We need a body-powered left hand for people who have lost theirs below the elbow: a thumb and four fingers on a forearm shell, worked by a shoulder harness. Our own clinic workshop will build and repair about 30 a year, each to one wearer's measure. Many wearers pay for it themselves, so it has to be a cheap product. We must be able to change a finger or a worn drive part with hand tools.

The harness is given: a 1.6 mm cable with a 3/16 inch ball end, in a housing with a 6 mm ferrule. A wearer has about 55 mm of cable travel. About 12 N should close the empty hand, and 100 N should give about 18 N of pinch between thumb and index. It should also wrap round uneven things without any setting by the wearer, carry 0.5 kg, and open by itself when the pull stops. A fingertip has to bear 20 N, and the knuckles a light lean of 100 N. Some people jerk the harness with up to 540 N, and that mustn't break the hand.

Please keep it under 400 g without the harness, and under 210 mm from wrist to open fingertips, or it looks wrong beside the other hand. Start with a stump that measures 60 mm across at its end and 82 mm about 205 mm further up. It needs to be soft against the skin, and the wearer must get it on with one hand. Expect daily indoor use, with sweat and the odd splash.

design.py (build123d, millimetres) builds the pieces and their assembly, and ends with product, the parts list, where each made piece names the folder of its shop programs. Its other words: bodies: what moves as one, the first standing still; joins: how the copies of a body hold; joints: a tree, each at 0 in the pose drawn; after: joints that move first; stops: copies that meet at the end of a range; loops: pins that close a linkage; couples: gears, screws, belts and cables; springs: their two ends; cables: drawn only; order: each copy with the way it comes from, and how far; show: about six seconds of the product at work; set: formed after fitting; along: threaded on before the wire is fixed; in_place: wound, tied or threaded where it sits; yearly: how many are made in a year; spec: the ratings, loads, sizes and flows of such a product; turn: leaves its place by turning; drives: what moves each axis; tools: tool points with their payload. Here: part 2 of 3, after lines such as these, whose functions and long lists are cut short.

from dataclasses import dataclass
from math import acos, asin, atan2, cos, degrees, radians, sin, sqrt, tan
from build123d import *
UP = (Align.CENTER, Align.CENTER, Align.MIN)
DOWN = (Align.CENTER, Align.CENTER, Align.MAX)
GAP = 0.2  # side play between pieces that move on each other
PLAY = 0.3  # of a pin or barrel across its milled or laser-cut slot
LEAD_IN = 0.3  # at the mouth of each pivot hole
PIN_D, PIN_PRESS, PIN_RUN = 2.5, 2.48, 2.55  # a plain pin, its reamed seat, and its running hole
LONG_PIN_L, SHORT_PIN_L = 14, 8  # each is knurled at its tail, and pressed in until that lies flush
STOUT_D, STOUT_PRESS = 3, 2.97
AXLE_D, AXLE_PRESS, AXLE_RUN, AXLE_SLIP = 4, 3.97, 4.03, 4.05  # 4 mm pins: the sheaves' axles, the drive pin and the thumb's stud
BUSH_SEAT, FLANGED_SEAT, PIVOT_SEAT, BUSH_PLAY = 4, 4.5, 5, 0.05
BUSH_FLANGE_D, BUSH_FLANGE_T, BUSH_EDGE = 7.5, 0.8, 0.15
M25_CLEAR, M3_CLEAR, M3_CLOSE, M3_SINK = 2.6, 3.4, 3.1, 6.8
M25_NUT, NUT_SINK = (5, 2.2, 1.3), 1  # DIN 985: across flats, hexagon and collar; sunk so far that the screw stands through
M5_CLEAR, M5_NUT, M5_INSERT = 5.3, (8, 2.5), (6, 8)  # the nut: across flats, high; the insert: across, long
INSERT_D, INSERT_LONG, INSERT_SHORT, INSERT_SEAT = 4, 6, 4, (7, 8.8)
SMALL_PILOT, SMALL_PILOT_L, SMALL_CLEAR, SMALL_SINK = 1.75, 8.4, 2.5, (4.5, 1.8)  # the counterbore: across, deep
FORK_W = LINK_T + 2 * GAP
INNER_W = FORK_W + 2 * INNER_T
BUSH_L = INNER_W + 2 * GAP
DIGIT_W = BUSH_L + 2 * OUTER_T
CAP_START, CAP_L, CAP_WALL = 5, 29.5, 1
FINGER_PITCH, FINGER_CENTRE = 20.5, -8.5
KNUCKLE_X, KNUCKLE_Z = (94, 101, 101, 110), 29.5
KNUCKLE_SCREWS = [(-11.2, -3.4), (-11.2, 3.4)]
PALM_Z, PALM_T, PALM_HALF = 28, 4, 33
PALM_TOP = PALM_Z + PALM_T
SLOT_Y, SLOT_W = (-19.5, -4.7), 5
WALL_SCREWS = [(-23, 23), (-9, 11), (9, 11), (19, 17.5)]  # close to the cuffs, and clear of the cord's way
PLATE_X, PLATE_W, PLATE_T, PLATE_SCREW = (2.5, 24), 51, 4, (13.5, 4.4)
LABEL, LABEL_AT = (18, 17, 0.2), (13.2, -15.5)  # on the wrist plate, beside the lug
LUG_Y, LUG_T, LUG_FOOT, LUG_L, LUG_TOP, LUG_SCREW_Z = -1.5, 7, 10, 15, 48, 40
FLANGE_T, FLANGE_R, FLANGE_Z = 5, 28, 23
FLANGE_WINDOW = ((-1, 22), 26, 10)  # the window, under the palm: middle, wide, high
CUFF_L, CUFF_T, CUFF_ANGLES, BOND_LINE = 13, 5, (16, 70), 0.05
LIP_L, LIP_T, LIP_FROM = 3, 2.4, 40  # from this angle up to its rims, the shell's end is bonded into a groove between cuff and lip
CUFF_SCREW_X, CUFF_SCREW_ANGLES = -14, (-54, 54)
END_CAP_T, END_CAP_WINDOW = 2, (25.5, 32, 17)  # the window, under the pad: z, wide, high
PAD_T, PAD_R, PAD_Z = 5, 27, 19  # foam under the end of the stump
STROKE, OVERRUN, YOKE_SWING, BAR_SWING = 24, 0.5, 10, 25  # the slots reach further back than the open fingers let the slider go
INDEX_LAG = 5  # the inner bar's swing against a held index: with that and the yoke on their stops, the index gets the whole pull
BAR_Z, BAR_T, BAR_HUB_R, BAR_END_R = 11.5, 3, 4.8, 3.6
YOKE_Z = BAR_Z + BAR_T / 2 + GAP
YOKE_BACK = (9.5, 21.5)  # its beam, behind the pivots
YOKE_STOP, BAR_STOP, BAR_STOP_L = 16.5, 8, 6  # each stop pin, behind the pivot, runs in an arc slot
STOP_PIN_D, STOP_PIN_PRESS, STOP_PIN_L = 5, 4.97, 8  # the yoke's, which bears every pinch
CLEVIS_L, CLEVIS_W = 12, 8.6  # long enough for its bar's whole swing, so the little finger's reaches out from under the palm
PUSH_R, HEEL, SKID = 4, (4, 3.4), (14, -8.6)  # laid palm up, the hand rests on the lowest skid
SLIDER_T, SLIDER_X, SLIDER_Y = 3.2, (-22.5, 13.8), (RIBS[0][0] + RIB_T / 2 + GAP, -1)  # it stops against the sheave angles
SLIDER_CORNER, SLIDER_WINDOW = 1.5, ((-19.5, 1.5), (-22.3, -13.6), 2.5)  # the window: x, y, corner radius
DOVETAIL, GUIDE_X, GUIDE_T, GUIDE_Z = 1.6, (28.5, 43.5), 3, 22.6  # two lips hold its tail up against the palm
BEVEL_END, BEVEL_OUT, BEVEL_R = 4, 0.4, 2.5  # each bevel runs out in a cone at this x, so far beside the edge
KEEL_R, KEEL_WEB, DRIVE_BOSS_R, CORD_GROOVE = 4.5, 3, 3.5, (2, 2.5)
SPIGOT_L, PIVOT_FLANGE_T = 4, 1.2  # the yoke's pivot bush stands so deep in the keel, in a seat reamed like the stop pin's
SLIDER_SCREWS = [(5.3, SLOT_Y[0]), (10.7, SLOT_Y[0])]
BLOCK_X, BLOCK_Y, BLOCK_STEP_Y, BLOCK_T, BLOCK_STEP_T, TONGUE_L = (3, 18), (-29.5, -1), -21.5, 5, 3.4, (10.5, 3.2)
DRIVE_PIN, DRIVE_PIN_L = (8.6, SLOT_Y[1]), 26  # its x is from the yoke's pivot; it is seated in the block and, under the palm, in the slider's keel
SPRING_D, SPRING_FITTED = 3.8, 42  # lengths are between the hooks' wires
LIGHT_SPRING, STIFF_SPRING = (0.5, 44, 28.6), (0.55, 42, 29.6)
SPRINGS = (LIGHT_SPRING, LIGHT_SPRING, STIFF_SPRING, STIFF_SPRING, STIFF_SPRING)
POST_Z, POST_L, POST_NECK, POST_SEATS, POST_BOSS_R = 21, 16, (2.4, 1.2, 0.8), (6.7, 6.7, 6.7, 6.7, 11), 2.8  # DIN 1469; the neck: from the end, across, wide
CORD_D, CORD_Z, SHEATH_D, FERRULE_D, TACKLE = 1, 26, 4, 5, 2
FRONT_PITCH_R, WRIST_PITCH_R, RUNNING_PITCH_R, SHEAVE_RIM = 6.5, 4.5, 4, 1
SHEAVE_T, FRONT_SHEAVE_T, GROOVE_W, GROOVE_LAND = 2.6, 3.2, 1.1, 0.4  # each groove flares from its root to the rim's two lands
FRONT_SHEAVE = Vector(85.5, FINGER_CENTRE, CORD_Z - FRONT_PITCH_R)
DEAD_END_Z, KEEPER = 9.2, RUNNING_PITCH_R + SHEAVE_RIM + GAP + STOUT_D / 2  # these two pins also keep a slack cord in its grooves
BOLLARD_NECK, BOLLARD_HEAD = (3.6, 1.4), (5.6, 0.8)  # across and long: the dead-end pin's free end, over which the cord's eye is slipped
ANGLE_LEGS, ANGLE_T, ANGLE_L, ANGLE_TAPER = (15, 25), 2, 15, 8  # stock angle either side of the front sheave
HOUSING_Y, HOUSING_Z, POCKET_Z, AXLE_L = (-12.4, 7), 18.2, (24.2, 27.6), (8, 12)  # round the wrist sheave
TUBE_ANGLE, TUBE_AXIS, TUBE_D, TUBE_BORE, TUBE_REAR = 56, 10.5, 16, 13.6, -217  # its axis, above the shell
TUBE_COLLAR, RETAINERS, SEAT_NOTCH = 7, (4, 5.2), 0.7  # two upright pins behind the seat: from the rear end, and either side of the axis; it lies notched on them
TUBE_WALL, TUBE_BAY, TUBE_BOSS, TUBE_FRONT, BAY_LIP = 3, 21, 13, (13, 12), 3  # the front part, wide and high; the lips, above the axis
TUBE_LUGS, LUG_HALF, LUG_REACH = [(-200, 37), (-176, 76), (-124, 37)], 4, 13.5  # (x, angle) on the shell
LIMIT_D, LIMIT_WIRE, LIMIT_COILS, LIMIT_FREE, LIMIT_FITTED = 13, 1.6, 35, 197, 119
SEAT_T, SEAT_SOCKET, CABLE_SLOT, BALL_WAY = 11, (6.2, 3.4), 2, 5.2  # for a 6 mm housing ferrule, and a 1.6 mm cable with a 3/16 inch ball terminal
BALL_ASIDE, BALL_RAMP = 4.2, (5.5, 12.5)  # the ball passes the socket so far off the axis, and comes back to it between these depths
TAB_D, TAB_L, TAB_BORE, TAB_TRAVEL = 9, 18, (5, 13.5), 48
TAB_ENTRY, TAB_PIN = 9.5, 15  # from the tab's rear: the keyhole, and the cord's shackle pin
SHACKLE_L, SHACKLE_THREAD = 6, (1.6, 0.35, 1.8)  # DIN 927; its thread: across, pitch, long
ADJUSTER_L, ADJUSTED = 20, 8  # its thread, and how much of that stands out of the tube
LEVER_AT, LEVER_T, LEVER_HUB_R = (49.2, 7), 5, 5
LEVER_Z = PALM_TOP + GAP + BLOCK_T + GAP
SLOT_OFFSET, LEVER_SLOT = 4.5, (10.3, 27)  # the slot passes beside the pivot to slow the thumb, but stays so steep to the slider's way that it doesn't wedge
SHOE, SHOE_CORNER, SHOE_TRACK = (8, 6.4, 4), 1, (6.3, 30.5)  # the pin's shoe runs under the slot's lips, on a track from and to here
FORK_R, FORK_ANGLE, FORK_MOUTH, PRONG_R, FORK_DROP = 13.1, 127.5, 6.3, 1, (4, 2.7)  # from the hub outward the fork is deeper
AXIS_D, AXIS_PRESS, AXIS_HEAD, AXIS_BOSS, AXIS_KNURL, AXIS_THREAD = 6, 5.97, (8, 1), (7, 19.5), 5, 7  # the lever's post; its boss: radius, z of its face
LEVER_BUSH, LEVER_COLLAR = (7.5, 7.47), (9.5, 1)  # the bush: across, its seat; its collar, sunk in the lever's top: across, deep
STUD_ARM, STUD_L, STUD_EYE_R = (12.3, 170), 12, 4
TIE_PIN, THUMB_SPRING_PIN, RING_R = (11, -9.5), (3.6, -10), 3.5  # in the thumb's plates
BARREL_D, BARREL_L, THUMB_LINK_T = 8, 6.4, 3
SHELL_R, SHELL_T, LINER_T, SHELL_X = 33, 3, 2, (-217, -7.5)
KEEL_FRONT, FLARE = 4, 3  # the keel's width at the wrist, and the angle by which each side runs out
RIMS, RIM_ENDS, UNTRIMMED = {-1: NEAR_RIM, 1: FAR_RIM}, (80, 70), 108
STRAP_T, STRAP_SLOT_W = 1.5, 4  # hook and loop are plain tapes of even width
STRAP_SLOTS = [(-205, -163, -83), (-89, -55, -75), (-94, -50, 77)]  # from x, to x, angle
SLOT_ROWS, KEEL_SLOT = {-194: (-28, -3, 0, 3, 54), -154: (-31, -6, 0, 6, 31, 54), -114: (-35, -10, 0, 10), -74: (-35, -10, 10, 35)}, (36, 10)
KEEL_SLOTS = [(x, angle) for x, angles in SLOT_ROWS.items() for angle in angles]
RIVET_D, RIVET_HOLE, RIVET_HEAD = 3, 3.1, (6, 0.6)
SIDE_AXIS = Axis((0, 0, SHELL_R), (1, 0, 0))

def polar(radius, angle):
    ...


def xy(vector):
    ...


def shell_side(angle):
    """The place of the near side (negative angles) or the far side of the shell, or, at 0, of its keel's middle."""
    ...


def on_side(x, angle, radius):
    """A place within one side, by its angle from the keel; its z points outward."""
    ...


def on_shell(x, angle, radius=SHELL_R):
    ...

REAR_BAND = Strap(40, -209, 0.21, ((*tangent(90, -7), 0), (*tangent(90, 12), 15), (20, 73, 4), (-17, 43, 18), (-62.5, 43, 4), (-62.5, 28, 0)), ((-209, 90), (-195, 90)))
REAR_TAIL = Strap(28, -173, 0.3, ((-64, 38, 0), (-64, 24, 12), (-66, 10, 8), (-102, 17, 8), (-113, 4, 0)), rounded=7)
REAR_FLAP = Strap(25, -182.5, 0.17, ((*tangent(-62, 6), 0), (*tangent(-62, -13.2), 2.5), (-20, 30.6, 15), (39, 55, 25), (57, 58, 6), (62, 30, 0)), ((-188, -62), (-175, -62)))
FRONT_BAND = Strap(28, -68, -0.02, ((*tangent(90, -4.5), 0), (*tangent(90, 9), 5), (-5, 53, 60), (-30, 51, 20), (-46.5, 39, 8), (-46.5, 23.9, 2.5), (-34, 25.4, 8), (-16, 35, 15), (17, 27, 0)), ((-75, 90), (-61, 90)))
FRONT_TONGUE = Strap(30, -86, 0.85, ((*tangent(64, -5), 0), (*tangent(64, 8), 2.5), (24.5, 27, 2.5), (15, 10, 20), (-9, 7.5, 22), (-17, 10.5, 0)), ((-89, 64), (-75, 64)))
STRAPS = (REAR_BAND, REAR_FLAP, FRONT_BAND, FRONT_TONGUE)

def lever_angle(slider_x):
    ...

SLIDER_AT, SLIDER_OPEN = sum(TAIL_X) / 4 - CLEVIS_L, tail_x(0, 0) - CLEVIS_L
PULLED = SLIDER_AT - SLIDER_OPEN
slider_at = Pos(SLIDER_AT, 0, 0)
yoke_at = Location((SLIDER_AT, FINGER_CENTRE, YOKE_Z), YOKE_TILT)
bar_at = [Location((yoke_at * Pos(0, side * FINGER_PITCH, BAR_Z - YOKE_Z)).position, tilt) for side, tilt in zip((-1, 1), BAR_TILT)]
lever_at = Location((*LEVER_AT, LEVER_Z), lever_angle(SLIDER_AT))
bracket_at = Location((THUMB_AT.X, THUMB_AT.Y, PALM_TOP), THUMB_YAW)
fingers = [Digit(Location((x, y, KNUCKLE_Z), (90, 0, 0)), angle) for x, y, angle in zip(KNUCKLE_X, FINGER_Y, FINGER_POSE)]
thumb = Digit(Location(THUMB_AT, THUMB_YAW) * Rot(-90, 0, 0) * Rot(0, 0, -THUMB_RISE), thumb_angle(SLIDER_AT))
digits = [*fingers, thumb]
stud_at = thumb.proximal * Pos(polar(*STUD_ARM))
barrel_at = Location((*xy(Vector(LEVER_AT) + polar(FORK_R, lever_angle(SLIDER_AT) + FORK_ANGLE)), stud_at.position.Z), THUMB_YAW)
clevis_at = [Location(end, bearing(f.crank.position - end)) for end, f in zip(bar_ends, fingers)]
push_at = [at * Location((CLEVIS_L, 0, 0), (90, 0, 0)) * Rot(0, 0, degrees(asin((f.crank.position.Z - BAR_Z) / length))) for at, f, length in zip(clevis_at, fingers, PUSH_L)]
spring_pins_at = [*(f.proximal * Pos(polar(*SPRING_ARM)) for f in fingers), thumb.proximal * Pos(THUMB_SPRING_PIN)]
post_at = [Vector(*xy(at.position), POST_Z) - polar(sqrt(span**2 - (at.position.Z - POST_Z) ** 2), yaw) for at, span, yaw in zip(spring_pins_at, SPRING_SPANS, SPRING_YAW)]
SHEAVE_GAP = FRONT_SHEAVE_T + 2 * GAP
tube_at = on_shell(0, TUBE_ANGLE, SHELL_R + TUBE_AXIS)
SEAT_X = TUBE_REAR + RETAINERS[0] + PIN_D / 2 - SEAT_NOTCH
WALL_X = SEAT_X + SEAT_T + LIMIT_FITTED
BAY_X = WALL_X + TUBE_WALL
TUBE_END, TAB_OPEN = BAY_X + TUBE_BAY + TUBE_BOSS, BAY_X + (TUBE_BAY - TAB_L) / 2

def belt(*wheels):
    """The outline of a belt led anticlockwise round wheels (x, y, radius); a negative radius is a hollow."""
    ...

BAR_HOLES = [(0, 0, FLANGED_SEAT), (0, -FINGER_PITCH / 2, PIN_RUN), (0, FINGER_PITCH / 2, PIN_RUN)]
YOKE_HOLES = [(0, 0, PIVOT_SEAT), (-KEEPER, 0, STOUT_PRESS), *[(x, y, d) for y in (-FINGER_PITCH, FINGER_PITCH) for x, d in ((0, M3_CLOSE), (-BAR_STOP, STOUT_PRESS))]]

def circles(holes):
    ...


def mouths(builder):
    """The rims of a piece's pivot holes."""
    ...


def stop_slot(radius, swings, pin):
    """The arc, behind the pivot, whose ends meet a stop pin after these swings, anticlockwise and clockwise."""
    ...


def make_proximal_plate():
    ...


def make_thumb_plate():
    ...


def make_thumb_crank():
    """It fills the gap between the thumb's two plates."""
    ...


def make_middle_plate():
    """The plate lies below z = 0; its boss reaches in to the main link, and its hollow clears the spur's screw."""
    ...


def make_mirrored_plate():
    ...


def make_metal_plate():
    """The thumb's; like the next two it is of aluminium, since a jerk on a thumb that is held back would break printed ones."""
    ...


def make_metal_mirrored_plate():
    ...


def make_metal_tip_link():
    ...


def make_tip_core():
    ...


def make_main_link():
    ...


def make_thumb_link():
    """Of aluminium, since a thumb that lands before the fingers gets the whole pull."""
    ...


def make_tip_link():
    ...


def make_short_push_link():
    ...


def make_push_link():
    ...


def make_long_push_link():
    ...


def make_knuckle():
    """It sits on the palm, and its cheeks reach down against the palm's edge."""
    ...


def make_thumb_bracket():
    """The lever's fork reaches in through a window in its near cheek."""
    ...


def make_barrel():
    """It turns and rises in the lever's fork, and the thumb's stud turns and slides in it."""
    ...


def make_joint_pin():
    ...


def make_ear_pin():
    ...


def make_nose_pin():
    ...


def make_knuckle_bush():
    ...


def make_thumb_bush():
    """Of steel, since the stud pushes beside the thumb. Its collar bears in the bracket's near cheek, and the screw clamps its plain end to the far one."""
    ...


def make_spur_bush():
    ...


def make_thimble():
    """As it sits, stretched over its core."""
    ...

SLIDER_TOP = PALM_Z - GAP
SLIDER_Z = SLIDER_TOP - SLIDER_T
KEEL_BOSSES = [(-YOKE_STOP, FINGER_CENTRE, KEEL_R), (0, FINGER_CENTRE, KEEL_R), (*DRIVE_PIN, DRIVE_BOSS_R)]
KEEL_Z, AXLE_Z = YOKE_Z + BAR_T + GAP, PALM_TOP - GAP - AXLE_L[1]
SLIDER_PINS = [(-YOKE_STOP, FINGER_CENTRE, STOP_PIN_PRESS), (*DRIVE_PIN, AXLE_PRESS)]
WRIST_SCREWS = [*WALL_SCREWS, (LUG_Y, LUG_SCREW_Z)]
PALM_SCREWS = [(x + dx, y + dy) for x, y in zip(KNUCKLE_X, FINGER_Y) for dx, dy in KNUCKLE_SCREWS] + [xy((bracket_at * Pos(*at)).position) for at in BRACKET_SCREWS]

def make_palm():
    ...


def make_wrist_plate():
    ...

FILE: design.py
def make_wrist_lug():
    """The gusset between flange and palm; x and y of the piece are the hand's x and z."""
    with BuildPart() as lug:
        outline = belt((0.5, PALM_TOP + 0.5, 0.5), (LUG_L - 2, PALM_TOP + 2, 2), (LUG_L - 2, PALM_TOP + PLATE_T + 1.5, 2), (3, LUG_TOP - 3, 3))
        extrude(outline, amount=LUG_T / 2, both=True)
        with Locations((LUG_FOOT, PALM_TOP + PLATE_T, 0)):
            Box(10, 10, LUG_T, align=(Align.MIN, Align.MAX, Align.CENTER), mode=Mode.SUBTRACT)
        with Locations(Location((0, LUG_SCREW_Z, 0), (0, 90, 0))):
            Cylinder(INSERT_D / 2, INSERT_SEAT[0], align=UP, mode=Mode.SUBTRACT)
    return lug.part


def wrist_section(radius):
    """In (y, z): the shell's two rounds at this radius, and the keel between them."""
    with BuildSketch() as section:
        with Locations((0, SHELL_R)):
            SlotCenterToCenter(KEEL_FRONT, 2 * radius)
    return section.sketch


def flange_outline():
    """In (y, z): the cuffs' round below, an arch above, and a flat at the keel."""
    radius = SHELL_R + CUFF_T
    corner = Vector(KEEL_FRONT / 2, SHELL_R) + polar(radius - 2, CUFF_ANGLES[1] - 90)
    with BuildSketch() as outline:
        add(wrist_section(radius))
        with Locations((0, corner.Y)):
            Rectangle(100, 100, align=(Align.CENTER, Align.MIN), mode=Mode.SUBTRACT)
        add(belt((*xy(corner), 1.99), (0, FLANGE_Z, FLANGE_R), (-corner.X, corner.Y, 1.99), (0, corner.Y - 3, 2)))
        Rectangle(100, 100, align=(Align.CENTER, Align.MAX), mode=Mode.SUBTRACT)
        with Locations(FLANGE_WINDOW[0]):
            SlotOverall(*FLANGE_WINDOW[1:], mode=Mode.SUBTRACT)
    return outline.sketch


def make_wrist_flange():
    with BuildPart() as flange:
        extrude(Plane.YZ * flange_outline(), amount=-FLANGE_T)
        root, floor, inside = -FLANGE_T, SHELL_X[1] + BOND_LINE, -SHELL_T - BOND_LINE
        cuff = (root, CUFF_L, BOND_LINE, CUFF_T, CUFF_ANGLES[0])  # front, length, from and to what height over the shell, from what angle
        butt = (root, root - floor, inside - LIP_T, BOND_LINE, CUFF_ANGLES[0])
        lip = (floor, LIP_L, inside - LIP_T, inside, LIP_FROM)
        for side in RIMS:
            for front, length, inner, outer, start in (cuff, butt, lip):
                with BuildSketch(Plane(shell_side(side) * on_side(front, start if side > 0 else -CUFF_ANGLES[1], SHELL_R + inner) * Rot(90, 0, 0))):
                    Rectangle(length, outer - inner, align=(Align.MAX, Align.MIN))
                revolve(axis=SIDE_AXIS.located(shell_side(side)), revolution_arc=CUFF_ANGLES[1] - start)
        split(bisect_by=Plane.XY)
        with Locations(*[on_shell(CUFF_SCREW_X, angle) for angle in CUFF_SCREW_ANGLES]):
            Cylinder(INSERT_D / 2, 3 * CUFF_T, mode=Mode.SUBTRACT)
        with Locations(*[Location((-FLANGE_T, y, z), (0, -90, 0)) for y, z in WRIST_SCREWS]):
            CounterSinkHole(M3_CLEAR / 2, M3_SINK / 2, FLANGE_T, 90)
    return flange.part


def end_cap_outline():
    with BuildSketch() as outline:
        with Locations((0, FLANGE_Z)):
            Circle(FLANGE_R - 1)
        add(wrist_section(SHELL_R - SHELL_T - LIP_T - 2 * GAP), mode=Mode.INTERSECT)
        with Locations((0, END_CAP_WINDOW[0])):
            SlotOverall(*END_CAP_WINDOW[1:], mode=Mode.SUBTRACT)
        with Locations(WRIST_SCREWS[-1]):  # the screws come out through it, and their heads lie clear of the skin
            Circle(M3_SINK / 2 + GAP, mode=Mode.SUBTRACT)
        for at in map(Vector, WALL_SCREWS):
            SlotCenterPoint(at + (at - Vector(0, SHELL_R)).normalized() * M3_SINK, at, M3_SINK + 2 * GAP, mode=Mode.SUBTRACT)
    return outline.sketch


def make_end_cap():
    with BuildPart() as cap:
        extrude(end_cap_outline(), amount=END_CAP_T)
    return cap.part


def pad_outline():
    with BuildSketch() as outline:
        with Locations((0, PAD_Z)):
            Circle(PAD_R)
        add(wrist_section(SHELL_R - SHELL_T - LIP_T - 2 * GAP), mode=Mode.INTERSECT)
    return outline.sketch


def make_end_pad():
    """It covers the end cap and its screws' holes."""
    with BuildPart() as pad:
        extrude(pad_outline(), amount=PAD_T)
    return pad.part


def slider_outline():
    with BuildSketch() as outline:
        with Locations((SLIDER_X[0], SLIDER_Y[0])):
            RectangleRounded(SLIDER_X[1] - SLIDER_X[0], SLIDER_Y[1] - SLIDER_Y[0], SLIDER_CORNER, align=(Align.MIN, Align.MIN))
        (rear, front), (near, far), corner = SLIDER_WINDOW
        with Locations((rear, near)):
            RectangleRounded(front - rear, far - near, corner, align=(Align.MIN, Align.MIN), mode=Mode.SUBTRACT)
    return outline.sketch


def keel_outline():
    """The bosses of stop pin, pivot and drive pin, joined by webs."""
    near, far = ((-YOKE_STOP / 2, FINGER_CENTRE + side * (KEEL_WEB / 2 + KEEL_R), -KEEL_R) for side in (-1, 1))
    stop, pivot, drive = KEEL_BOSSES
    run_out = (BEVEL_END - GAP, SLIDER_Y[1] + BEVEL_OUT, -BEVEL_R - PLAY)
    return belt(stop, near, pivot, drive, run_out, pivot, far)


def make_slider():
    """It runs under the palm, with the cord's return in a groove; x = 0 is the yoke's pivot. Its keel is the seat of all three loaded pins."""
    with BuildPart() as slider:
        extrude(Plane.XY.offset(SLIDER_Z) * slider_outline(), amount=SLIDER_T)
        for edge, out in zip(SLIDER_Y, (-1, 1)):  # bevels for the dovetail
            y, z = edge + out * BEVEL_OUT, SLIDER_Z + DOVETAIL + BEVEL_OUT
            with BuildSketch(Plane.YZ.offset(SLIDER_X[0])):
                Polygon((y, z), (y - BEVEL_R, z - BEVEL_R), (y + BEVEL_R, z - BEVEL_R), align=None)
            extrude(amount=BEVEL_END - SLIDER_X[0], mode=Mode.SUBTRACT)
            with Locations((BEVEL_END, y, z)):
                Cone(BEVEL_R, 0, BEVEL_R, align=DOWN, mode=Mode.SUBTRACT)
        extrude(Plane.XY.offset(KEEL_Z) * keel_outline(), amount=SLIDER_Z - KEEL_Z)
        with Locations((0, FINGER_CENTRE, SLIDER_TOP)):
            Box(100, *CORD_GROOVE, align=DOWN, mode=Mode.SUBTRACT)
        extrude(circles([(0, FINGER_CENTRE, 3), *SLIDER_PINS]), amount=SLIDER_TOP, mode=Mode.SUBTRACT)
        with Locations((0, FINGER_CENTRE, KEEL_Z)):
            Cylinder(STOP_PIN_PRESS / 2, SPIGOT_L, align=UP, mode=Mode.SUBTRACT)
        chamfer([wire.edge() for wire in slider.faces().sort_by(Axis.Z)[0].inner_wires()], LEAD_IN)
        with Locations(*[(*at, SLIDER_Z + SMALL_SINK[1]) for at in SLIDER_SCREWS]):
            Cylinder(SMALL_CLEAR / 2, SLIDER_T, align=UP, mode=Mode.SUBTRACT)
            Cylinder(SMALL_SINK[0] / 2, SMALL_SINK[1], align=DOWN, mode=Mode.SUBTRACT)
    return slider.part


def make_slider_block():
    """It rides on the palm, and its two tongues reach through the slots to the slider."""
    base = PALM_TOP + GAP
    with BuildPart() as block:
        with BuildSketch(Plane.YZ.offset(BLOCK_X[0])) as section:
            Polygon((BLOCK_Y[0], base), (BLOCK_Y[1], base), (BLOCK_Y[1], base + BLOCK_T), (BLOCK_STEP_Y, base + BLOCK_T), (BLOCK_STEP_Y, base + BLOCK_STEP_T), (BLOCK_Y[0], base + BLOCK_STEP_T), align=None)
            fillet(section.vertices().filter_by_position(Axis.Y, base + 1, base + 10), 0.6)
        extrude(amount=BLOCK_X[1] - BLOCK_X[0])
        with BuildSketch(Plane.XY.offset(base)) as tongues:
            for y, length in zip(SLOT_Y, TONGUE_L):
                with Locations((BLOCK_X[0] + length / 2, y)):
                    Rectangle(length, SLOT_W - 2 * GAP)
            chamfer(tongues.vertices(), 0.8)
        extrude(amount=-PALM_T - 2 * GAP)
        with Locations(*[(*at, PALM_Z - GAP) for at in SLIDER_SCREWS]):
            Cylinder(SMALL_PILOT / 2, SMALL_PILOT_L + GAP, align=UP, mode=Mode.SUBTRACT)
        with Locations((*DRIVE_PIN, base + BLOCK_T)):
            Cylinder(AXLE_PRESS / 2, BLOCK_T, align=DOWN, mode=Mode.SUBTRACT)
    return block.part


def make_thumb_lever():
    """The slider's pin and shoe run in its slot, and its fork holds the barrel; the broad prong closes the thumb."""
    fork = Rot(0, 0, FORK_ANGLE) * Pos(FORK_R, 0)
    front, rear, back = (xy((fork * Pos(at)).position) for at in ((1.3, -6.3), (1, 5.8), (-2.5, 5)))
    outline = belt((0.5, -11.7, 2), (36, -9.5, 1), (34.5, -1, 1), (26.5, 1.5, 3), (21, 27.5, -20), (*front, PRONG_R), (*rear, PRONG_R), (*back, 2.5))
    drop = LEVER_Z - PALM_TOP - GAP
    with BuildPart() as lever:
        extrude(outline, amount=LEVER_T)
        with BuildSketch():
            add(outline)
            with Locations(Rot(0, 0, FORK_ANGLE) * Pos(FORK_DROP[0], 0)):
                Rectangle(FORK_R, 2 * FORK_R, align=(Align.MIN, Align.CENTER), mode=Mode.INTERSECT)
        extrude(amount=-FORK_DROP[1])
        Cylinder(LEVER_HUB_R, drop, align=DOWN)
        with BuildSketch():
            SlotCenterPoint((sum(LEVER_SLOT) / 2, -SLOT_OFFSET), (LEVER_SLOT[1], -SLOT_OFFSET), AXLE_D + PLAY)
            Circle(LEVER_BUSH[1] / 2)
            with Locations(fork):
                Circle((BARREL_D + PLAY) / 2)
                Rectangle(BARREL_D, FORK_MOUTH, align=(Align.MIN, Align.CENTER))
        extrude(amount=LEVER_T + drop, both=True, mode=Mode.SUBTRACT)
        with BuildSketch():  # the shoe's track
            with Locations((sum(SHOE_TRACK) / 2, -SLOT_OFFSET)):
                RectangleRounded(SHOE_TRACK[1] - SHOE_TRACK[0], SHOE[1] + GAP, SHOE_CORNER)
        extrude(amount=SHOE[2], both=True, mode=Mode.SUBTRACT)
        with Locations((0, 0, LEVER_T)):  # for the bush's collar
            Cylinder(LEVER_COLLAR[0] / 2, LEVER_COLLAR[1], align=DOWN, mode=Mode.SUBTRACT)
    return lever.part


def make_lever_bush():
    """Of acetal, since an aluminium lever would gall on its aluminium post. Its collar lies under the washer, and keeps the lever down."""
    length = LEVER_Z + LEVER_T - PALM_TOP - GAP
    with BuildPart() as bush:
        Cylinder(LEVER_BUSH[0] / 2, length, align=DOWN)
        chamfer(bush.edges().group_by(Axis.Z)[0], BUSH_EDGE)
        Cylinder((LEVER_COLLAR[0] - BUSH_PLAY) / 2, LEVER_COLLAR[1], align=DOWN)
        Cylinder(AXIS_D / 2 + BUSH_PLAY / 2, length, align=DOWN, mode=Mode.SUBTRACT)
    return bush.part


def shoe_outline():
    with BuildSketch() as outline:
        RectangleRounded(*SHOE[:2], SHOE_CORNER)
    return outline.sketch


def make_drive_shoe():
    """It turns on the drive pin, and spreads its push over the lever's wall."""
    with BuildPart() as shoe:
        extrude(shoe_outline(), amount=SHOE[2])
        Cylinder(AXLE_SLIP / 2, SHOE[2], align=UP, mode=Mode.SUBTRACT)
    return shoe.part


AXIS_L = LEVER_Z + LEVER_T + GAP - AXIS_BOSS[1]


def make_lever_post():
    """It is pressed up through the palm's boss as far as its head, and knurled next to that; the lever turns on its upper part."""
    with BuildPart() as post:
        Cylinder(AXIS_D / 2, AXIS_L, align=UP)
        chamfer(post.edges().group_by(Axis.Z)[-1], LEAD_IN)
        Cylinder(AXIS_HEAD[0] / 2, AXIS_HEAD[1], align=DOWN)
        with Locations((0, 0, AXIS_L)):
            Cylinder(1.5, AXIS_THREAD, align=DOWN, mode=Mode.SUBTRACT)
            Cylinder(1.25, AXIS_THREAD + 1.5, align=DOWN, mode=Mode.SUBTRACT)
    return post.part


def yoke_outline():
    """An E whose three pivots lie in line, with room for a clevis between each two."""
    inner, outer = YOKE_BACK
    end = FINGER_PITCH
    half = [(8 - outer, -4, 8), (-BAR_STOP - 1, -end + 0.2, 4), (0, -end, BAR_END_R + 0.2), (4 - inner, -end + BAR_END_R + 4.2, -4), (4 - inner, -BAR_HUB_R - 3.9, -4)]
    with BuildSketch() as outline:
        add(belt(*half, (0, 0, BAR_HUB_R), *[(x, -y, r) for x, y, r in half[::-1]]))
        add(stop_slot(YOKE_STOP, (YOKE_SWING, YOKE_SWING), STOP_PIN_D), mode=Mode.SUBTRACT)
    return outline.sketch


def make_yoke():
    with BuildPart() as yoke:
        extrude(yoke_outline(), amount=BAR_T)
        extrude(circles(YOKE_HOLES), amount=BAR_T, mode=Mode.SUBTRACT)
        chamfer(mouths(yoke), LEAD_IN)
    return yoke.part


def bar_outline(lag):
    """Its heel, behind the pivot, carries the stop's slot."""
    heel = [(*xy(polar(BAR_STOP, 180 + side * BAR_SWING)), BAR_HUB_R) for side in (-1, 1)]
    with BuildSketch() as outline:
        add(belt((0, -FINGER_PITCH / 2, BAR_END_R), (0, 0, BAR_HUB_R), (0, FINGER_PITCH / 2, BAR_END_R), *heel))
        add(stop_slot(BAR_STOP, (lag, BAR_SWING), STOUT_D), mode=Mode.SUBTRACT)
    return outline.sketch


def balance_bar(lag):
    with BuildPart() as bar:
        extrude(bar_outline(lag), amount=BAR_T / 2, both=True)
        extrude(circles(BAR_HOLES), amount=BAR_T, both=True, mode=Mode.SUBTRACT)
        chamfer(mouths(bar), LEAD_IN)
    return bar.part


def make_balance_bar():
    return balance_bar(BAR_SWING)


def make_pinch_bar():
    """The inner bar, between middle finger and index."""
    return balance_bar(INDEX_LAG)


def make_clevis():
    """Two forks at right angles: one swivels on the balance bar, the other holds the push link in line."""
    half = CLEVIS_W / 2
    with BuildPart() as clevis:
        with BuildSketch():
            Polygon((-3.4, -1.8), (-1.6, -3.6), (1.5, -3.6), (5.5, -half), (CLEVIS_L + half, -half), (CLEVIS_L + half, half), (5.5, half), (1.5, 3.6), (-1.6, 3.6), (-3.4, 1.8), align=None)
        extrude(amount=half, both=True)
        fillet(clevis.edges().filter_by(Axis.Y).group_by(Axis.X)[-1], 3.5)
        with Locations((CLEVIS_L - PUSH_R - 0.5, 0, 0)):
            Box(20, FORK_W, 20, align=(Align.MIN, Align.CENTER, Align.CENTER), mode=Mode.SUBTRACT)
        with Locations((CLEVIS_L - PUSH_R + 0.2, 0, 0)):
            Box(20, 20, BAR_T + 2 * GAP, align=(Align.MAX, Align.CENTER, Align.CENTER), mode=Mode.SUBTRACT)
        with Locations(Location(), Location((CLEVIS_L, 0, 0), (90, 0, 0))):
            Cylinder(PIN_PRESS / 2, CLEVIS_W, mode=Mode.SUBTRACT)
        chamfer(mouths(clevis), LEAD_IN)
    return clevis.part


def flanged_bush(seat, length, flange):
    """Its plain end is at z = 0 and its flange above."""
    with BuildPart() as bush:
        Cylinder((seat - BUSH_PLAY) / 2, length, align=UP)
        chamfer(bush.edges().group_by(Axis.Z)[0], BUSH_EDGE)
        with Locations((0, 0, length)):
            Cylinder(BUSH_FLANGE_D / 2, flange, align=UP)
        Cylinder(M3_CLOSE / 2, length + flange, align=UP, mode=Mode.SUBTRACT)
    return bush.part


SHORT_BUSH = (FLANGED_SEAT, BAR_T + 2 * GAP, BUSH_FLANGE_T)
CORD_BUSH = (PIVOT_SEAT, SPIGOT_L + BAR_T + SHEAVE_T + 3 * GAP, PIVOT_FLANGE_T)


def make_short_bush():
    return flanged_bush(*SHORT_BUSH)


def make_cord_bush():
    """The pivot of the yoke, and under that of the running sheave. Its seat in the slider takes the load; the screw only keeps it in."""
    return flanged_bush(*CORD_BUSH)


def sheave(pitch, thickness, bore):
    root, rim, mouth = pitch - CORD_D / 2, pitch + SHEAVE_RIM, thickness / 2 - GROOVE_LAND
    with BuildPart() as wheel:
        Cylinder(rim, thickness)
        Cylinder(bore / 2, thickness, mode=Mode.SUBTRACT)
        with BuildSketch(Plane.XZ):
            Polygon((root, -GROOVE_W / 2), (rim, -mouth), (rim, mouth), (root, GROOVE_W / 2), align=None)
        revolve(axis=Axis.Z, mode=Mode.SUBTRACT)
    return wheel.part


def make_front_sheave():
    return sheave(FRONT_PITCH_R, FRONT_SHEAVE_T, AXLE_RUN)


def make_wrist_sheave():
    return sheave(WRIST_PITCH_R, SHEAVE_T, AXLE_RUN)


def make_running_sheave():
    return sheave(RUNNING_PITCH_R, SHEAVE_T, PIVOT_SEAT)


ANGLE_PINS = [(PALM_Z - FRONT_SHEAVE.Z, AXLE_PRESS), (PALM_Z - DEAD_END_Z, STOUT_PRESS)]
ANGLE_HOLES = [(side * (KNUCKLE_X[1] + dx - FRONT_SHEAVE.X), (FINGER_PITCH - SHEAVE_GAP) / 2 + dy) for side in (-1, 1) for dx, dy in KNUCKLE_SCREWS]


def make_sheave_angle():
    """Its short leg lies under a knuckle's two screws; the second pair of holes lets one piece serve either side."""
    with BuildPart() as angle:
        with BuildSketch(Plane.YZ):
            Rectangle(ANGLE_LEGS[0], ANGLE_T, align=(Align.MIN, Align.MIN))
            Rectangle(ANGLE_T, ANGLE_LEGS[1], align=(Align.MIN, Align.MIN))
        extrude(amount=ANGLE_L / 2, both=True)
        with BuildSketch(Plane.XZ):  # sawn on the slant, to clear the ring finger's crank
            Trapezoid(ANGLE_L, ANGLE_LEGS[1], 90 - ANGLE_TAPER, align=(Align.CENTER, Align.MIN))
        extrude(amount=-ANGLE_LEGS[0], mode=Mode.INTERSECT)
        with Locations(*ANGLE_HOLES):
            Cylinder(M3_CLOSE / 2, ANGLE_T, align=UP, mode=Mode.SUBTRACT)
        extrude(Plane.XZ * circles([(0, *pin) for pin in ANGLE_PINS]), amount=-ANGLE_T, mode=Mode.SUBTRACT)
    return angle.part


def make_dead_end_pin():
    """Its shank, above z = 0, is pressed through both sheave angles; neck and head stand free beside them."""
    with BuildPart() as pin:
        Cylinder(STOUT_D / 2, SHORT_PIN_L, align=UP)
        chamfer(pin.edges().group_by(Axis.Z)[-1], LEAD_IN)
        Cylinder(BOLLARD_NECK[0] / 2, BOLLARD_NECK[1], align=DOWN)
        with Locations((0, 0, -BOLLARD_NECK[1])):
            Cylinder(BOLLARD_HEAD[0] / 2, BOLLARD_HEAD[1], align=DOWN)
        chamfer(pin.edges().filter_by(GeomType.CIRCLE).group_by(SortBy.RADIUS)[-1], BUSH_EDGE)
    return pin.part


def extension_spring(wire):
    inside = SPRING_D - 2 * wire
    with BuildPart() as spring:
        with Locations((0, 0, SPRING_FITTED / 2)):
            Cylinder(SPRING_D / 2, SPRING_FITTED - 2 * inside - wire)
            Cylinder((SPRING_D - wire) / 2, SPRING_FITTED, mode=Mode.SUBTRACT)
        with BuildSketch(Plane.XZ):  # hooks
            with Locations((0, SPRING_FITTED / 2)):
                SlotOverall(SPRING_FITTED, SPRING_D - GAP, rotation=90)
                SlotOverall(SPRING_FITTED - wire, inside + GAP, rotation=90, mode=Mode.SUBTRACT)
        extrude(amount=wire / 2, both=True)
    return spring.part


def make_return_spring():
    """0.35 N/mm."""
    return extension_spring(LIGHT_SPRING[0])


def make_stiff_spring():
    """0.55 N/mm."""
    return extension_spring(STIFF_SPRING[0])


def make_limit_spring():
    """A preset compression spring, 1.3 N/mm: 100 N as fitted, and 162 N at the end of the tab's travel. Its ends are closed"""
    turns, height = LIMIT_COILS + 2, LIMIT_FITTED - LIMIT_WIRE
    with BuildPart() as spring:
        with BuildLine():
            coil = Helix(height / turns, height, (LIMIT_D - LIMIT_WIRE) / 2, center=(0, 0, LIMIT_WIRE / 2))
        with BuildSketch(Plane(coil @ 0, z_dir=coil % 0)):
            Circle(LIMIT_WIRE / 2)
        sweep(is_frenet=True)
    return spring.part


UPRIGHT = Rot(-TUBE_ANGLE, 0, 0)  # collar and seat, against the tube
RETAINER_PLACES = [UPRIGHT * Pos(TUBE_REAR + RETAINERS[0], side * RETAINERS[1], TUBE_D / 2) for side in (-1, 1)]
SHACKLE_SEAT = Location((0, -TAB_BORE[0] / 2 - 0.05, TAB_PIN), (-90, 0, 0))
LUG_PLACES = [tube_at.inverse() * on_shell(*at, SHELL_R + CUFF_T) for at in TUBE_LUGS]

def make_spring_tube():
    """It lies along x, with z away from the shell. With the hand open the tab lies in a bay, whose lips keep it in; it clicks out to have the harness cable hooked on."""
    with BuildPart() as tube:
        with BuildSketch(Plane.YZ.offset(TUBE_REAR)):
            Circle(TUBE_D / 2)
        extrude(amount=BAY_X + 1 - TUBE_REAR)
        chamfer(tube.edges().group_by(Axis.X)[-1], (TUBE_D - TUBE_FRONT[1]) / 2 + GAP)
        for x, side in ((0, TUBE_D), (TUBE_COLLAR, TUBE_D), (TUBE_COLLAR + 4, TUBE_D - 5)):  # square collar for the two pins
            with BuildSketch(Plane.YZ.offset(TUBE_REAR + x)):
                RectangleRounded(side, side, side / 10, rotation=-TUBE_ANGLE)
        loft(ruled=True)
        with BuildSketch(Plane.YZ.offset(WALL_X)):
            RectangleRounded(*TUBE_FRONT, 4)
        extrude(amount=TUBE_END - WALL_X)
        for place, (_, angle) in zip(LUG_PLACES, TUBE_LUGS):
            side = 1 if angle > TUBE_ANGLE else -1
            with BuildSketch(Plane(place)):
                Polygon((-LUG_HALF, -side * LUG_HALF), (LUG_HALF, -side * LUG_HALF), (2 * LUG_HALF + LUG_REACH, side * LUG_REACH), (-LUG_HALF, side * LUG_REACH), align=None)
                Circle(INSERT_D / 2, mode=Mode.SUBTRACT)
            extrude(amount=CUFF_T + 2, dir=-Plane(place).z_dir)
        with BuildSketch(Plane.YZ.offset(TUBE_REAR)):  # the lugs' saddle
            with Locations((0, -SHELL_R - TUBE_AXIS)):
                Circle(SHELL_R)
        extrude(amount=TUBE_END - TUBE_REAR, mode=Mode.SUBTRACT)
        with Locations(Plane.YZ.offset(TUBE_REAR)):
            Cylinder(TUBE_BORE / 2, WALL_X - TUBE_REAR, align=UP, mode=Mode.SUBTRACT)
            Cylinder(TAB_D / 2 + GAP, BAY_X + TUBE_BAY - TUBE_REAR, align=UP, mode=Mode.SUBTRACT)
        with Locations((BAY_X, 0, 0)):
            Box(TUBE_BAY, TAB_D - GAP, TUBE_D, align=(Align.MIN, Align.CENTER, Align.MIN), mode=Mode.SUBTRACT)
        with BuildSketch(Plane.XZ):  # the bay's sides are cut down to the lips
            with Locations((BAY_X + TUBE_BAY / 2, TUBE_FRONT[1] / 2)):
                Trapezoid(TUBE_BAY - 2, TUBE_FRONT[1] / 2 - BAY_LIP, 40, rotation=180, align=(Align.CENTER, Align.MIN))
        extrude(amount=TUBE_D, both=True, mode=Mode.SUBTRACT)
        with Locations(Plane.YZ.offset(TUBE_END)):  # for an M5 bicycle barrel adjuster
            Cylinder(M5_INSERT[0] / 2, M5_INSERT[1], align=DOWN, mode=Mode.SUBTRACT)
            Cylinder(M5_CLEAR / 2, TUBE_BOSS, align=DOWN, mode=Mode.SUBTRACT)
        with Locations(*RETAINER_PLACES):
            Cylinder(PIN_PRESS / 2, TUBE_D, align=DOWN, mode=Mode.SUBTRACT)
    return tube.part


def make_housing_seat():
    """The spring bears on its head; its nose keeps the spring straight and meets the tab.

    The harness cable's ball is pushed in beside the socket and on through the nose; the cable drops into the slot, and the ferrule into the socket.
    """
    ramp = Vector(0, -BALL_ASIDE, BALL_RAMP[1] - BALL_RAMP[0])
    with BuildPart() as seat:
        Cylinder(TAB_D / 2, TAB_OPEN - TAB_TRAVEL - SEAT_X, align=UP)
        Cylinder(TUBE_BORE / 2 - GAP, SEAT_T, align=UP)
        chamfer(seat.edges().group_by(Axis.Z)[-1], LEAD_IN)
        Cylinder(SEAT_SOCKET[0] / 2, SEAT_SOCKET[1], align=UP, mode=Mode.SUBTRACT)
        with BuildSketch():  # the cable's slot
            SlotCenterPoint((0, BALL_ASIDE / 4), (0, 0), CABLE_SLOT)
        extrude(amount=SEAT_T, mode=Mode.SUBTRACT)
        with BuildSketch():  # the ball's way
            SlotCenterPoint((0, 2 * BALL_ASIDE), (0, BALL_ASIDE), BALL_WAY)
        extrude(amount=BALL_RAMP[0] + BALL_WAY / 2, mode=Mode.SUBTRACT)
        with Locations(Plane((0, BALL_ASIDE, BALL_RAMP[0]), z_dir=ramp)):
            Cylinder(TAB_BORE[0] / 2, ramp.length, align=UP, mode=Mode.SUBTRACT)
        with BuildSketch(Plane.XZ):
            with Locations((0, BALL_RAMP[1] - BALL_WAY / 2)):
                SlotOverall(TAB_OPEN - SEAT_X, BALL_WAY, rotation=90, align=(Align.MIN, Align.CENTER))
            split(bisect_by=Plane.YZ)
        revolve(axis=Axis.Z, mode=Mode.SUBTRACT)
        with BuildSketch(Plane.XZ):  # notches for the two pins
            for side in (-1, 1):
                SlotCenterPoint((side * TUBE_BORE / 2, SEAT_NOTCH - PIN_D / 2), (side * RETAINERS[1], SEAT_NOTCH - PIN_D / 2), PIN_D)
        extrude(amount=TUBE_D, both=True, mode=Mode.SUBTRACT)
    return seat.part


def make_harness_tab():
    """A ball receiver: the harness cable goes in sideways by a keyhole, and draws its ball back to the bottom of the bore. A screw pin across the mouth takes the cord's eye."""
    bore, deep = TAB_BORE
    with BuildPart() as tab:
        Cylinder(TAB_D / 2, TAB_L, align=UP)
        chamfer(tab.edges().filter_by(GeomType.CIRCLE), 2 * LEAD_IN)
        with Locations((0, 0, TAB_L - deep)):
            Cylinder(bore / 2, deep, align=UP, mode=Mode.SUBTRACT)
            Cone(0, bore / 2, 0.3 * bore, align=DOWN, mode=Mode.SUBTRACT)
        Cylinder((CABLE_SLOT + GAP) / 2, TAB_L, align=UP, mode=Mode.SUBTRACT)
        with BuildSketch(Plane.XZ):  # keyhole
            Rectangle(CABLE_SLOT, TAB_ENTRY, align=(Align.CENTER, Align.MIN))
            with Locations((0, TAB_ENTRY)):
                Circle(BALL_WAY / 2)
        extrude(amount=-TAB_D, mode=Mode.SUBTRACT)
        with Locations(SHACKLE_SEAT):
            Cylinder(PIN_RUN / 2, TAB_D, align=UP, mode=Mode.SUBTRACT)
            Cylinder(SHACKLE_THREAD[0] / 2, TAB_D, align=DOWN, mode=Mode.SUBTRACT)
    return tab.part


# ---------------------------------------------------------------- shell and straps


def rim(side, radius, front):
    """One rim, laid flat as (x, arc length from the keel) at this radius."""
    points = [(SHELL_X[0], RIM_ENDS[0]), *[row[:2] for row in RIMS[side]], (front, RIM_ENDS[1])]
    with BuildLine() as line:
        FilletPolyline(*[(x, side * radians(angle) * radius) for x, angle in points], radius=[row[2] * radius / SHELL_R for row in RIMS[side]])
    return Wire(line.edges())


def trough_side(side, outside, thickness, front):
    """It is trimmed square to its face along the rim."""
    middle = outside - thickness / 2
    points = rim(side, middle, front).positions([k / 120 for k in range(121)])
    points = sorted([points[0] * 2 - points[1], *points, points[-1] * 2 - points[-2]], key=lambda point: point.X)
    with BuildPart() as part:
        with BuildSketch(Plane(on_side(SHELL_X[0], min(side * UNTRIMMED, 0), outside) * Rot(90, 0, 0))):
            Rectangle(front - SHELL_X[0], thickness, align=(Align.MIN, Align.MAX))
        revolve(axis=SIDE_AXIS, revolution_arc=UNTRIMMED)
        edges = [Edge.make_spline([on_side(p.X, degrees(p.Y / middle), r).position for p in points], parameters=list(range(len(points)))) for r in (middle - 4, middle + 4)]
        split(bisect_by=Face.make_surface_from_curves(*edges), keep=Keep.BOTTOM if side > 0 else Keep.TOP)
    return shell_side(side) * part.part


def trough(outside, thickness, front):
    """A sheet formed round the forearm."""
    with BuildPart() as part:
        with BuildSketch(Plane.XY.offset(SHELL_R - outside)):  # keel
            Polygon(*[xy((shell_side(side) * Pos(x, 0)).position) for side, x in ((-1, SHELL_X[0]), (-1, front), (1, front), (1, SHELL_X[0]))], align=None)
        extrude(amount=thickness)
        add([trough_side(side, outside, thickness, front) for side in RIMS])
        for start, end, angle in STRAP_SLOTS:
            with BuildSketch(Plane(on_shell((start + end) / 2, angle, outside - thickness / 2))):
                SlotOverall(end - start, STRAP_SLOT_W)
            extrude(amount=thickness, both=True, mode=Mode.SUBTRACT)
    return part.part


SHELL_SCREWS = [(CUFF_SCREW_X, angle) for angle in CUFF_SCREW_ANGLES] + TUBE_LUGS
RIVETS = [at for strap in STRAPS for at in strap.rivets]
LINER_R, LINER_FRONT = SHELL_R - SHELL_T, SHELL_X[1] - LIP_L - GAP


def make_shell():
    with BuildPart() as shell:
        add(trough(SHELL_R, SHELL_T, SHELL_X[1]))
        with Locations(*[on_shell(*at, LINER_R) * Rot(180, 0, 0) for at in SHELL_SCREWS]):
            CounterSinkHole(M3_CLEAR / 2, M3_SINK / 2, SHELL_T + 1, 90)
        with Locations(*[on_shell(*at) for at in RIVETS]):
            Cylinder(RIVET_HOLE / 2, 3 * SHELL_T, mode=Mode.SUBTRACT)
        for at in KEEL_SLOTS:
            with BuildSketch(Plane(on_shell(*at, LINER_R))):
                SlotOverall(*KEEL_SLOT)
            extrude(amount=2 * SHELL_T, both=True, mode=Mode.SUBTRACT)
    return shell.part


def make_liner():
    return trough(LINER_R, LINER_T, LINER_FRONT)


def strap_path(strap):
    """The lines and arcs of the tape's middle, in order, in the plane x = 0."""
    with BuildLine() as line:
        FilletPolyline(*[(0, y, z) for y, z, _ in strap.corners], radius=[r for _, _, r in strap.corners[1:-1]])
    edges, at, path = list(line.edges()), Vector(0, *strap.corners[0][:2]), []
    while edges:
        edge = min(edges, key=lambda e: min((e @ t - at).length for t in (0, 1)))
        edges.remove(edge)
        path.append(edge if (edge @ 0 - at).length < 1e-4 else edge.reversed())
        at = path[-1] @ 1
    return path


def tape(strap):
    run = 0
    with BuildPart() as part:
        for edge in strap_path(strap):
            steps = 1 if edge.geom_type == GeomType.LINE else 6
            places = [Plane(edge @ (k / steps) + Vector(strap.x + strap.drift * (run + edge.length * k / steps), 0, 0), (1, 0, 0), edge % (k / steps)) for k in range(steps + 1)]
            loft([Face.make_rect(strap.width, STRAP_T, place) for place in places])
            run += edge.length
        if strap.rounded:
            fillet(part.faces().sort_by_distance(places[-1].origin)[0].edges().sort_by(SortBy.LENGTH)[:2], strap.rounded)
        for at in strap.rivets:
            with Locations(on_side(*at, SHELL_R)):
                Cylinder(RIVET_HOLE / 2, 3 * STRAP_T, mode=Mode.SUBTRACT)
    return part.part


def make_rear_band():
    return tape(REAR_BAND)


def make_rear_tail():
    return tape(REAR_TAIL)


def make_rear_flap():
    return tape(REAR_FLAP)


def make_front_band():
    return tape(FRONT_BAND)


def make_front_tongue():
    return tape(FRONT_TONGUE)


# ---------------------------------------------------------------- standard parts


def shank(d, length):
    with BuildPart() as part:
        Cylinder(d / 2, length, align=DOWN)
        chamfer(part.edges().group_by(Axis.Z)[0], 0.12 * d)
    return part.part


def button_screw(d, length):
    """ISO 7380."""
    head, height, key = {2.5: (4.7, 1.4, 1.5), 3: (5.7, 1.65, 2)}[d]
    with BuildPart() as screw:
        with BuildSketch(Plane.XZ):
            with BuildLine():
                Polyline((0.65 * key, height), (0, height), (0, 0), (head / 2, 0), (head / 2, 0.25))
                RadiusArc((head / 2, 0.25), (0.65 * key, height), -0.6 * head)
            make_face()
        revolve(axis=Axis.Z)
        add(shank(d, length))
        with BuildSketch(Plane.XY.offset(height)):
            RegularPolygon(key / 2, 6, major_radius=False)
        extrude(amount=-0.7 * height, mode=Mode.SUBTRACT)
    return screw.part


def sunk_screw(length):
    """ISO 10642, M3."""
    with BuildPart() as screw:
        Cone(1.5, 3.36, 1.86, align=DOWN)
        add(shank(3, length))
        with BuildSketch():
            RegularPolygon(1, 6, major_radius=False)
        extrude(amount=-1.2, mode=Mode.SUBTRACT)
    return screw.part


def tapping_screw(d, length):
    head, height = 4.2, 1.8
    with BuildPart() as screw:
        with BuildSketch(Plane.XZ):
            Polygon((0, -length), (0.3, -length), (d / 2, 0.8 * d - length), (d / 2, 0), (head / 2, 0), (head / 2, 0.55 * height), (0.33 * head, height), (0, height), align=None)
        revolve(axis=Axis.Z)
        with Locations((0, 0, height)):
            for turn in (0, 90):
                Box(0.5 * head, 0.6, 0.5 * height, rotation=(0, 0, turn), align=DOWN, mode=Mode.SUBTRACT)
    return screw.part


def nut(d, flats, height, collar=0):
    """A lock nut with its nylon collar, or ISO 4035 without."""
    with BuildPart() as part:
        with BuildSketch():
            RegularPolygon(flats / 2, 6, major_radius=False)
        extrude(amount=height)
        if collar:
            with Locations((0, 0, height)):
                Cone(0.47 * flats, 0.4 * flats, collar, align=UP)
        Cylinder(d / 2, height + collar, align=UP, mode=Mode.SUBTRACT)
    return part.part


def dowel(d, length):
    """Knurls, like threads, are not drawn."""
    with BuildPart() as pin:
        Cylinder(d / 2, length, align=UP)
        chamfer(pin.edges().filter_by(GeomType.CIRCLE), d / 10)
    return pin.part


def spring_post():
    """DIN 1469; z = 0 is the middle of its neck."""
    end, neck, wide = POST_NECK
    with BuildPart() as post:
        with Locations((0, 0, -end)):
            add(dowel(PIN_D, POST_L))
        Cylinder(PIN_D, wide, mode=Mode.SUBTRACT)
        Cylinder(neck / 2, wide)
    return post.part


def shackle_pin():
    """DIN 927: a slotted screw without a head, whose journal carries the cord; z = 0 is its shoulder."""
    d, _, length = SHACKLE_THREAD
    with BuildPart() as pin:
        Cylinder(PIN_D / 2, SHACKLE_L, align=UP)
        add(shank(d, length))
        with Locations((0, 0, SHACKLE_L)):
            Box(0.4, PIN_D, 0.9, align=DOWN, mode=Mode.SUBTRACT)
    return pin.part


def washer():
    """ISO 7089, M3."""
    with BuildPart() as part:
        Cylinder(3.5, 0.5, align=UP)
        Cylinder(1.6, 0.5, align=UP, mode=Mode.SUBTRACT)
    return part.part


def insert(length, d=INSERT_D, thread=3):
    with BuildPart() as part:
        Cylinder(d / 2, length, align=DOWN)
        Cylinder(thread / 2, length, align=DOWN, mode=Mode.SUBTRACT)
    return part.part


def strap_rivet():
    """A flat-headed tubular rivet as set; it stands on the shell's outside."""
    with BuildPart() as rivet:
        with BuildSketch(Plane.XZ):
            head, height = RIVET_HEAD[0] / 2, RIVET_HEAD[1]
            inner = -SHELL_T - 0.15
            Polygon((0, inner - height), (head, inner - height), (head, inner), (RIVET_D / 2, inner), (RIVET_D / 2, STRAP_T), (head, STRAP_T), (head - 0.5, STRAP_T + height), (0, STRAP_T + height), align=None)
        revolve(axis=Axis.Z)
    return rivet.part


def warning_label():
    """It says: do not push yourself up or lean hard on this hand."""
    with BuildPart() as label:
        Box(*LABEL, align=UP)
    return label.part


def barrel_adjuster():
    """Bicycle type, M5 x 20, with a cup for 4 mm sheath."""
    with BuildPart() as barrel:
        add(shank(5, ADJUSTER_L))
        Cylinder(4, 8, align=UP)
        Cylinder(CORD_D + GAP, 2 * ADJUSTER_L, mode=Mode.SUBTRACT)
        with Locations((0, 0, 2)):
            Cylinder(SHEATH_D / 2 + 0.1, 6, align=UP, mode=Mode.SUBTRACT)
    return barrel.part


# ---------------------------------------------------------------- places

FLIP = Rot(180, 0, 0)


def lift(z):
    return Pos(0, 0, z)


def hung(post, pin, wire):
    """A spring, from its post toward its pin; its hooks lie round y."""
    way = (pin.position - post).normalized()
    return Location(Plane(post - way * (POST_NECK[1] + wire) / 2, Plane(pin).z_dir.cross(way), way))


inner_layers = (lift(FORK_W / 2), lift(-INNER_W / 2))
knuckles_at = [*(f.base for f in fingers), thumb.base * FLIP]  # screw heads toward the little finger's side
spurs_at, cranks_at = [d.spur for d in digits], [f.crank for f in fingers]
nuts_at = [at * FLIP * lift(face) for places, face in ((knuckles_at, DIGIT_W / 2 - NUT_SINK), (spurs_at, INNER_W / 2 - NUT_SINK), (cranks_at, INNER_W / 2)) for at in places]
springs_at = [hung(post, pin, sizes[0]) for post, pin, sizes in zip(post_at, spring_pins_at, SPRINGS)]
yoke_ends = [Pos(bar.position.X, bar.position.Y, YOKE_Z) for bar in bar_at]
yoke_pivot = Pos(SLIDER_AT, FINGER_CENTRE, KEEL_Z + SPIGOT_L) * FLIP
running_sheave_at = Pos(SLIDER_AT, FINGER_CENTRE, YOKE_Z - GAP - SHEAVE_T / 2)
lever_top = Pos(*LEVER_AT, AXIS_BOSS[1] + AXIS_L)
front_sheave_at = Location(FRONT_SHEAVE, (90, 0, 0))
dead_end_at = Location((FRONT_SHEAVE.X, FINGER_CENTRE - SHEAVE_GAP / 2 - ANGLE_T, DEAD_END_Z), (-90, 0, 0))
shoe_at = slider_at * Location((*DRIVE_PIN, LEVER_Z - GAP), lever_angle(SLIDER_AT))
angles_at = [Location((FRONT_SHEAVE.X, FINGER_CENTRE, PALM_Z), turn) * FLIP * Pos(0, SHEAVE_GAP / 2, 0) for turn in (0, 180)]
knuckle_screws_at = [Pos(*at, PALM_Z - (ANGLE_T if k // 2 in (1, 2) else 0)) * FLIP for k, at in enumerate(PALM_SCREWS)]
SHORT_BUSH_L, CORD_BUSH_L = (length + flange for _, length, flange in (SHORT_BUSH, CORD_BUSH))
seat_at = tube_at * UPRIGHT * FLIP * Plane.YZ.offset(SEAT_X).location
tab_at, tube_front = (tube_at * Plane.YZ.offset(x).location for x in (TAB_OPEN - TACKLE * PULLED, TUBE_END))
tab_pin_at = tab_at * SHACKLE_SEAT
wrist_screws = [Location((0, y, z), (0, -90, 0)) for y, z in WRIST_SCREWS]
shell_screws = [on_shell(*at, LINER_R) * FLIP for at in SHELL_SCREWS]

# Each plain pin stands on its knurled tail
long_pins_at = [*(d.main_link * FLIP * lift(-DIGIT_W / 2) for d in digits), *(tube_at * at * FLIP * lift((TUBE_D - LONG_PIN_L) / 2) for at in RETAINER_PLACES)]
short_pins_at = [*(at * FLIP * lift(-INNER_W / 2) for at in spring_pins_at), *(at * lift(-CLEVIS_W / 2) for at in (*clevis_at, *push_at))]

if __name__ == "__main__":
    proximal_plate, thumb_plate, middle_plate, mirrored_plate = make_proximal_plate(), make_thumb_plate(), make_middle_plate(), make_mirrored_plate()
    knuckle, tip_core, main_link, tip_link, thimble = make_knuckle(), make_tip_core(), make_main_link(), make_tip_link(), make_thimble()
    ring_push_link, clevis, angle, spring = make_push_link(), make_clevis(), make_sheave_angle(), make_return_spring()
    knuckle_bush, spur_bush, short_bush, long_pin, short_pin = make_knuckle_bush(), make_spur_bush(), make_short_bush(), dowel(PIN_D, LONG_PIN_L), dowel(PIN_D, SHORT_PIN_L)
    joint_pin, ear_pin, nose_pin, post, bar_stop = make_joint_pin(), make_ear_pin(), make_nose_pin(), spring_post(), dowel(STOUT_D, BAR_STOP_L)
    pivot_screw, spur_screw, crank_screw, pivot_nut = button_screw(2.5, 18), button_screw(2.5, 12), button_screw(2.5, 14), nut(2.5, *M25_NUT)
    long_screw, wrist_screw, shell_screw, small_screw, lock_nut = button_screw(3, 12), sunk_screw(10), sunk_screw(8), tapping_screw(2.2, 9.5), nut(3, 5.5, 2.4, 1.6)
    long_insert, short_insert, rivet, stiff_spring = insert(INSERT_LONG), insert(INSERT_SHORT), strap_rivet(), make_stiff_spring()

    assembly = Compound(children=[
        Location() * make_palm(),  # Palm-1
        lift(PALM_TOP) * make_wrist_plate(),  # Wrist plate-1
        Pos(*LABEL_AT, PALM_TOP + PLATE_T) * warning_label(),  # Warning label-1
        Location((0, LUG_Y, 0), (90, 0, 0)) * make_wrist_lug(),  # Wrist lug-1
        Location() * make_wrist_flange(),  # Wrist flange-1
        Location(Plane.YZ.offset(-FLANGE_T - END_CAP_T)) * make_end_cap(),  # End cap-1
        Location(Plane.YZ.offset(-FLANGE_T - END_CAP_T - PAD_T)) * make_end_pad(),  # End pad-1
        Location() * make_shell(),  # Shell-1
        Location() * make_liner(),  # Liner-1
        shell_side(1) * make_rear_band(),  # Rear band-1
        shell_side(1) * make_rear_tail(),  # Rear tail-1
        shell_side(-1) * make_rear_flap(),  # Rear flap-1
        shell_side(1) * make_front_band(),  # Front band-1
        shell_side(1) * make_front_tongue(),  # Front tongue-1
        *[on_shell(*at) * rivet for at in RIVETS],  # Strap rivet
        *[f.base * knuckle for f in fingers],  # Knuckle
        bracket_at * make_thumb_bracket(),  # Thumb bracket-1
        *[f.proximal * layer * proximal_plate for f in fingers for layer in inner_layers],  # Proximal plate
        *[thumb.proximal * layer * thumb_plate for layer in inner_layers],  # Thumb plate
        *[d.middle * lift(-BUSH_L / 2) * middle_plate for d in digits[:4]],  # Middle plate
        thumb.middle * lift(-BUSH_L / 2) * make_metal_plate(),  # Metal middle plate-1
        *[d.middle * lift(BUSH_L / 2) * mirrored_plate for d in digits[:4]],  # Mirrored middle plate
        thumb.middle * lift(BUSH_L / 2) * make_metal_mirrored_plate(),  # Metal mirrored plate-1
        *[d.tip * tip_core for d in (*fingers[:2], thumb)],  # Tip core
        *[f.tip * tip_core for f in fingers[2:]],  # White tip core
        *[d.tip * Location((CAP_START, 0, 0), (0, 90, 0)) * thimble for d in digits],  # Thimble
        *[f.main_link * main_link for f in fingers],  # Main link
        thumb.main_link * make_thumb_link(),  # Thumb link-1
        *[d.tip_link * tip_link for d in digits[:4]],  # Tip link
        thumb.tip_link * make_metal_tip_link(),  # Metal tip link-1
        *[at * knuckle_bush for at in knuckles_at[:4]],  # Knuckle bush
        knuckles_at[4] * lift(-BUSH_L / 2) * make_thumb_bush(),  # Thumb bush-1
        *[at * spur_bush for at in (*spurs_at, *cranks_at)],  # Spur bush
        *[at * lift(DIGIT_W / 2) * pivot_screw for at in knuckles_at],  # Pivot screw
        *[at * lift(INNER_W / 2) * spur_screw for at in spurs_at],  # Spur screw
        *[at * lift(INNER_W / 2) * crank_screw for at in cranks_at],  # Crank screw
        *[at * pivot_nut for at in nuts_at],  # Pivot nut
        *[at * joint_pin for d in digits for at in (d.middle, d.tip)],  # Joint pin
        *[d.ear * ear_pin for d in digits],  # Ear pin
        *[d.tip_link * nose_pin for d in digits],  # Nose pin
        *[at * long_pin for at in long_pins_at],  # Long pin
        *[at * short_pin for at in short_pins_at],  # Short pin
        thumb.proximal * make_thumb_crank(),  # Thumb crank-1
        thumb.proximal * Pos(*TIE_PIN, -SHORT_PIN_L / 2) * dowel(STOUT_D, SHORT_PIN_L),  # Tie pin-1
        stud_at * lift(FORK_W / 2 - STUD_L) * dowel(AXLE_D, STUD_L),  # Thumb stud-1
        barrel_at * make_barrel(),  # Barrel-1
        push_at[0] * make_short_push_link(),  # Short push link-1
        *[at * ring_push_link for at in push_at[1:3]],  # Push link
        push_at[3] * make_long_push_link(),  # Long push link-1
        *[at * clevis for at in clevis_at],  # Clevis
        bar_at[0] * make_balance_bar(),  # Balance bar-1
        bar_at[1] * make_pinch_bar(),  # Pinch bar-1
        yoke_at * make_yoke(),  # Yoke-1
        *[yoke_at * Pos(-BAR_STOP, side * FINGER_PITCH, BAR_T - BAR_STOP_L) * bar_stop for side in (-1, 1)],  # Bar stop
        yoke_at * Pos(-KEEPER, 0, BAR_T - BAR_STOP_L) * bar_stop,  # Keeper pin-1
        slider_at * make_slider(),  # Slider-1
        slider_at * make_slider_block(),  # Slider block-1
        slider_at * Pos(*DRIVE_PIN, KEEL_Z) * dowel(AXLE_D, DRIVE_PIN_L),  # Drive pin-1
        shoe_at * make_drive_shoe(),  # Drive shoe-1
        slider_at * Pos(-YOKE_STOP, FINGER_CENTRE, YOKE_Z - GAP) * dowel(STOP_PIN_D, STOP_PIN_L),  # Stop pin-1
        lever_at * make_thumb_lever(),  # Thumb lever-1
        lever_at * lift(LEVER_T) * make_lever_bush(),  # Lever bush-1
        Pos(*LEVER_AT, AXIS_BOSS[1]) * make_lever_post(),  # Lever post-1
        lever_top * washer(),  # Lever washer-1
        lever_top * lift(0.5) * button_screw(3, 6),  # Lever screw-1
        *[at * angle for at in angles_at],  # Sheave angle
        front_sheave_at * make_front_sheave(),  # Front sheave-1
        front_sheave_at * lift(-AXLE_L[0] / 2) * dowel(AXLE_D, AXLE_L[0]),  # Front axle-1
        dead_end_at * make_dead_end_pin(),  # Dead-end pin-1
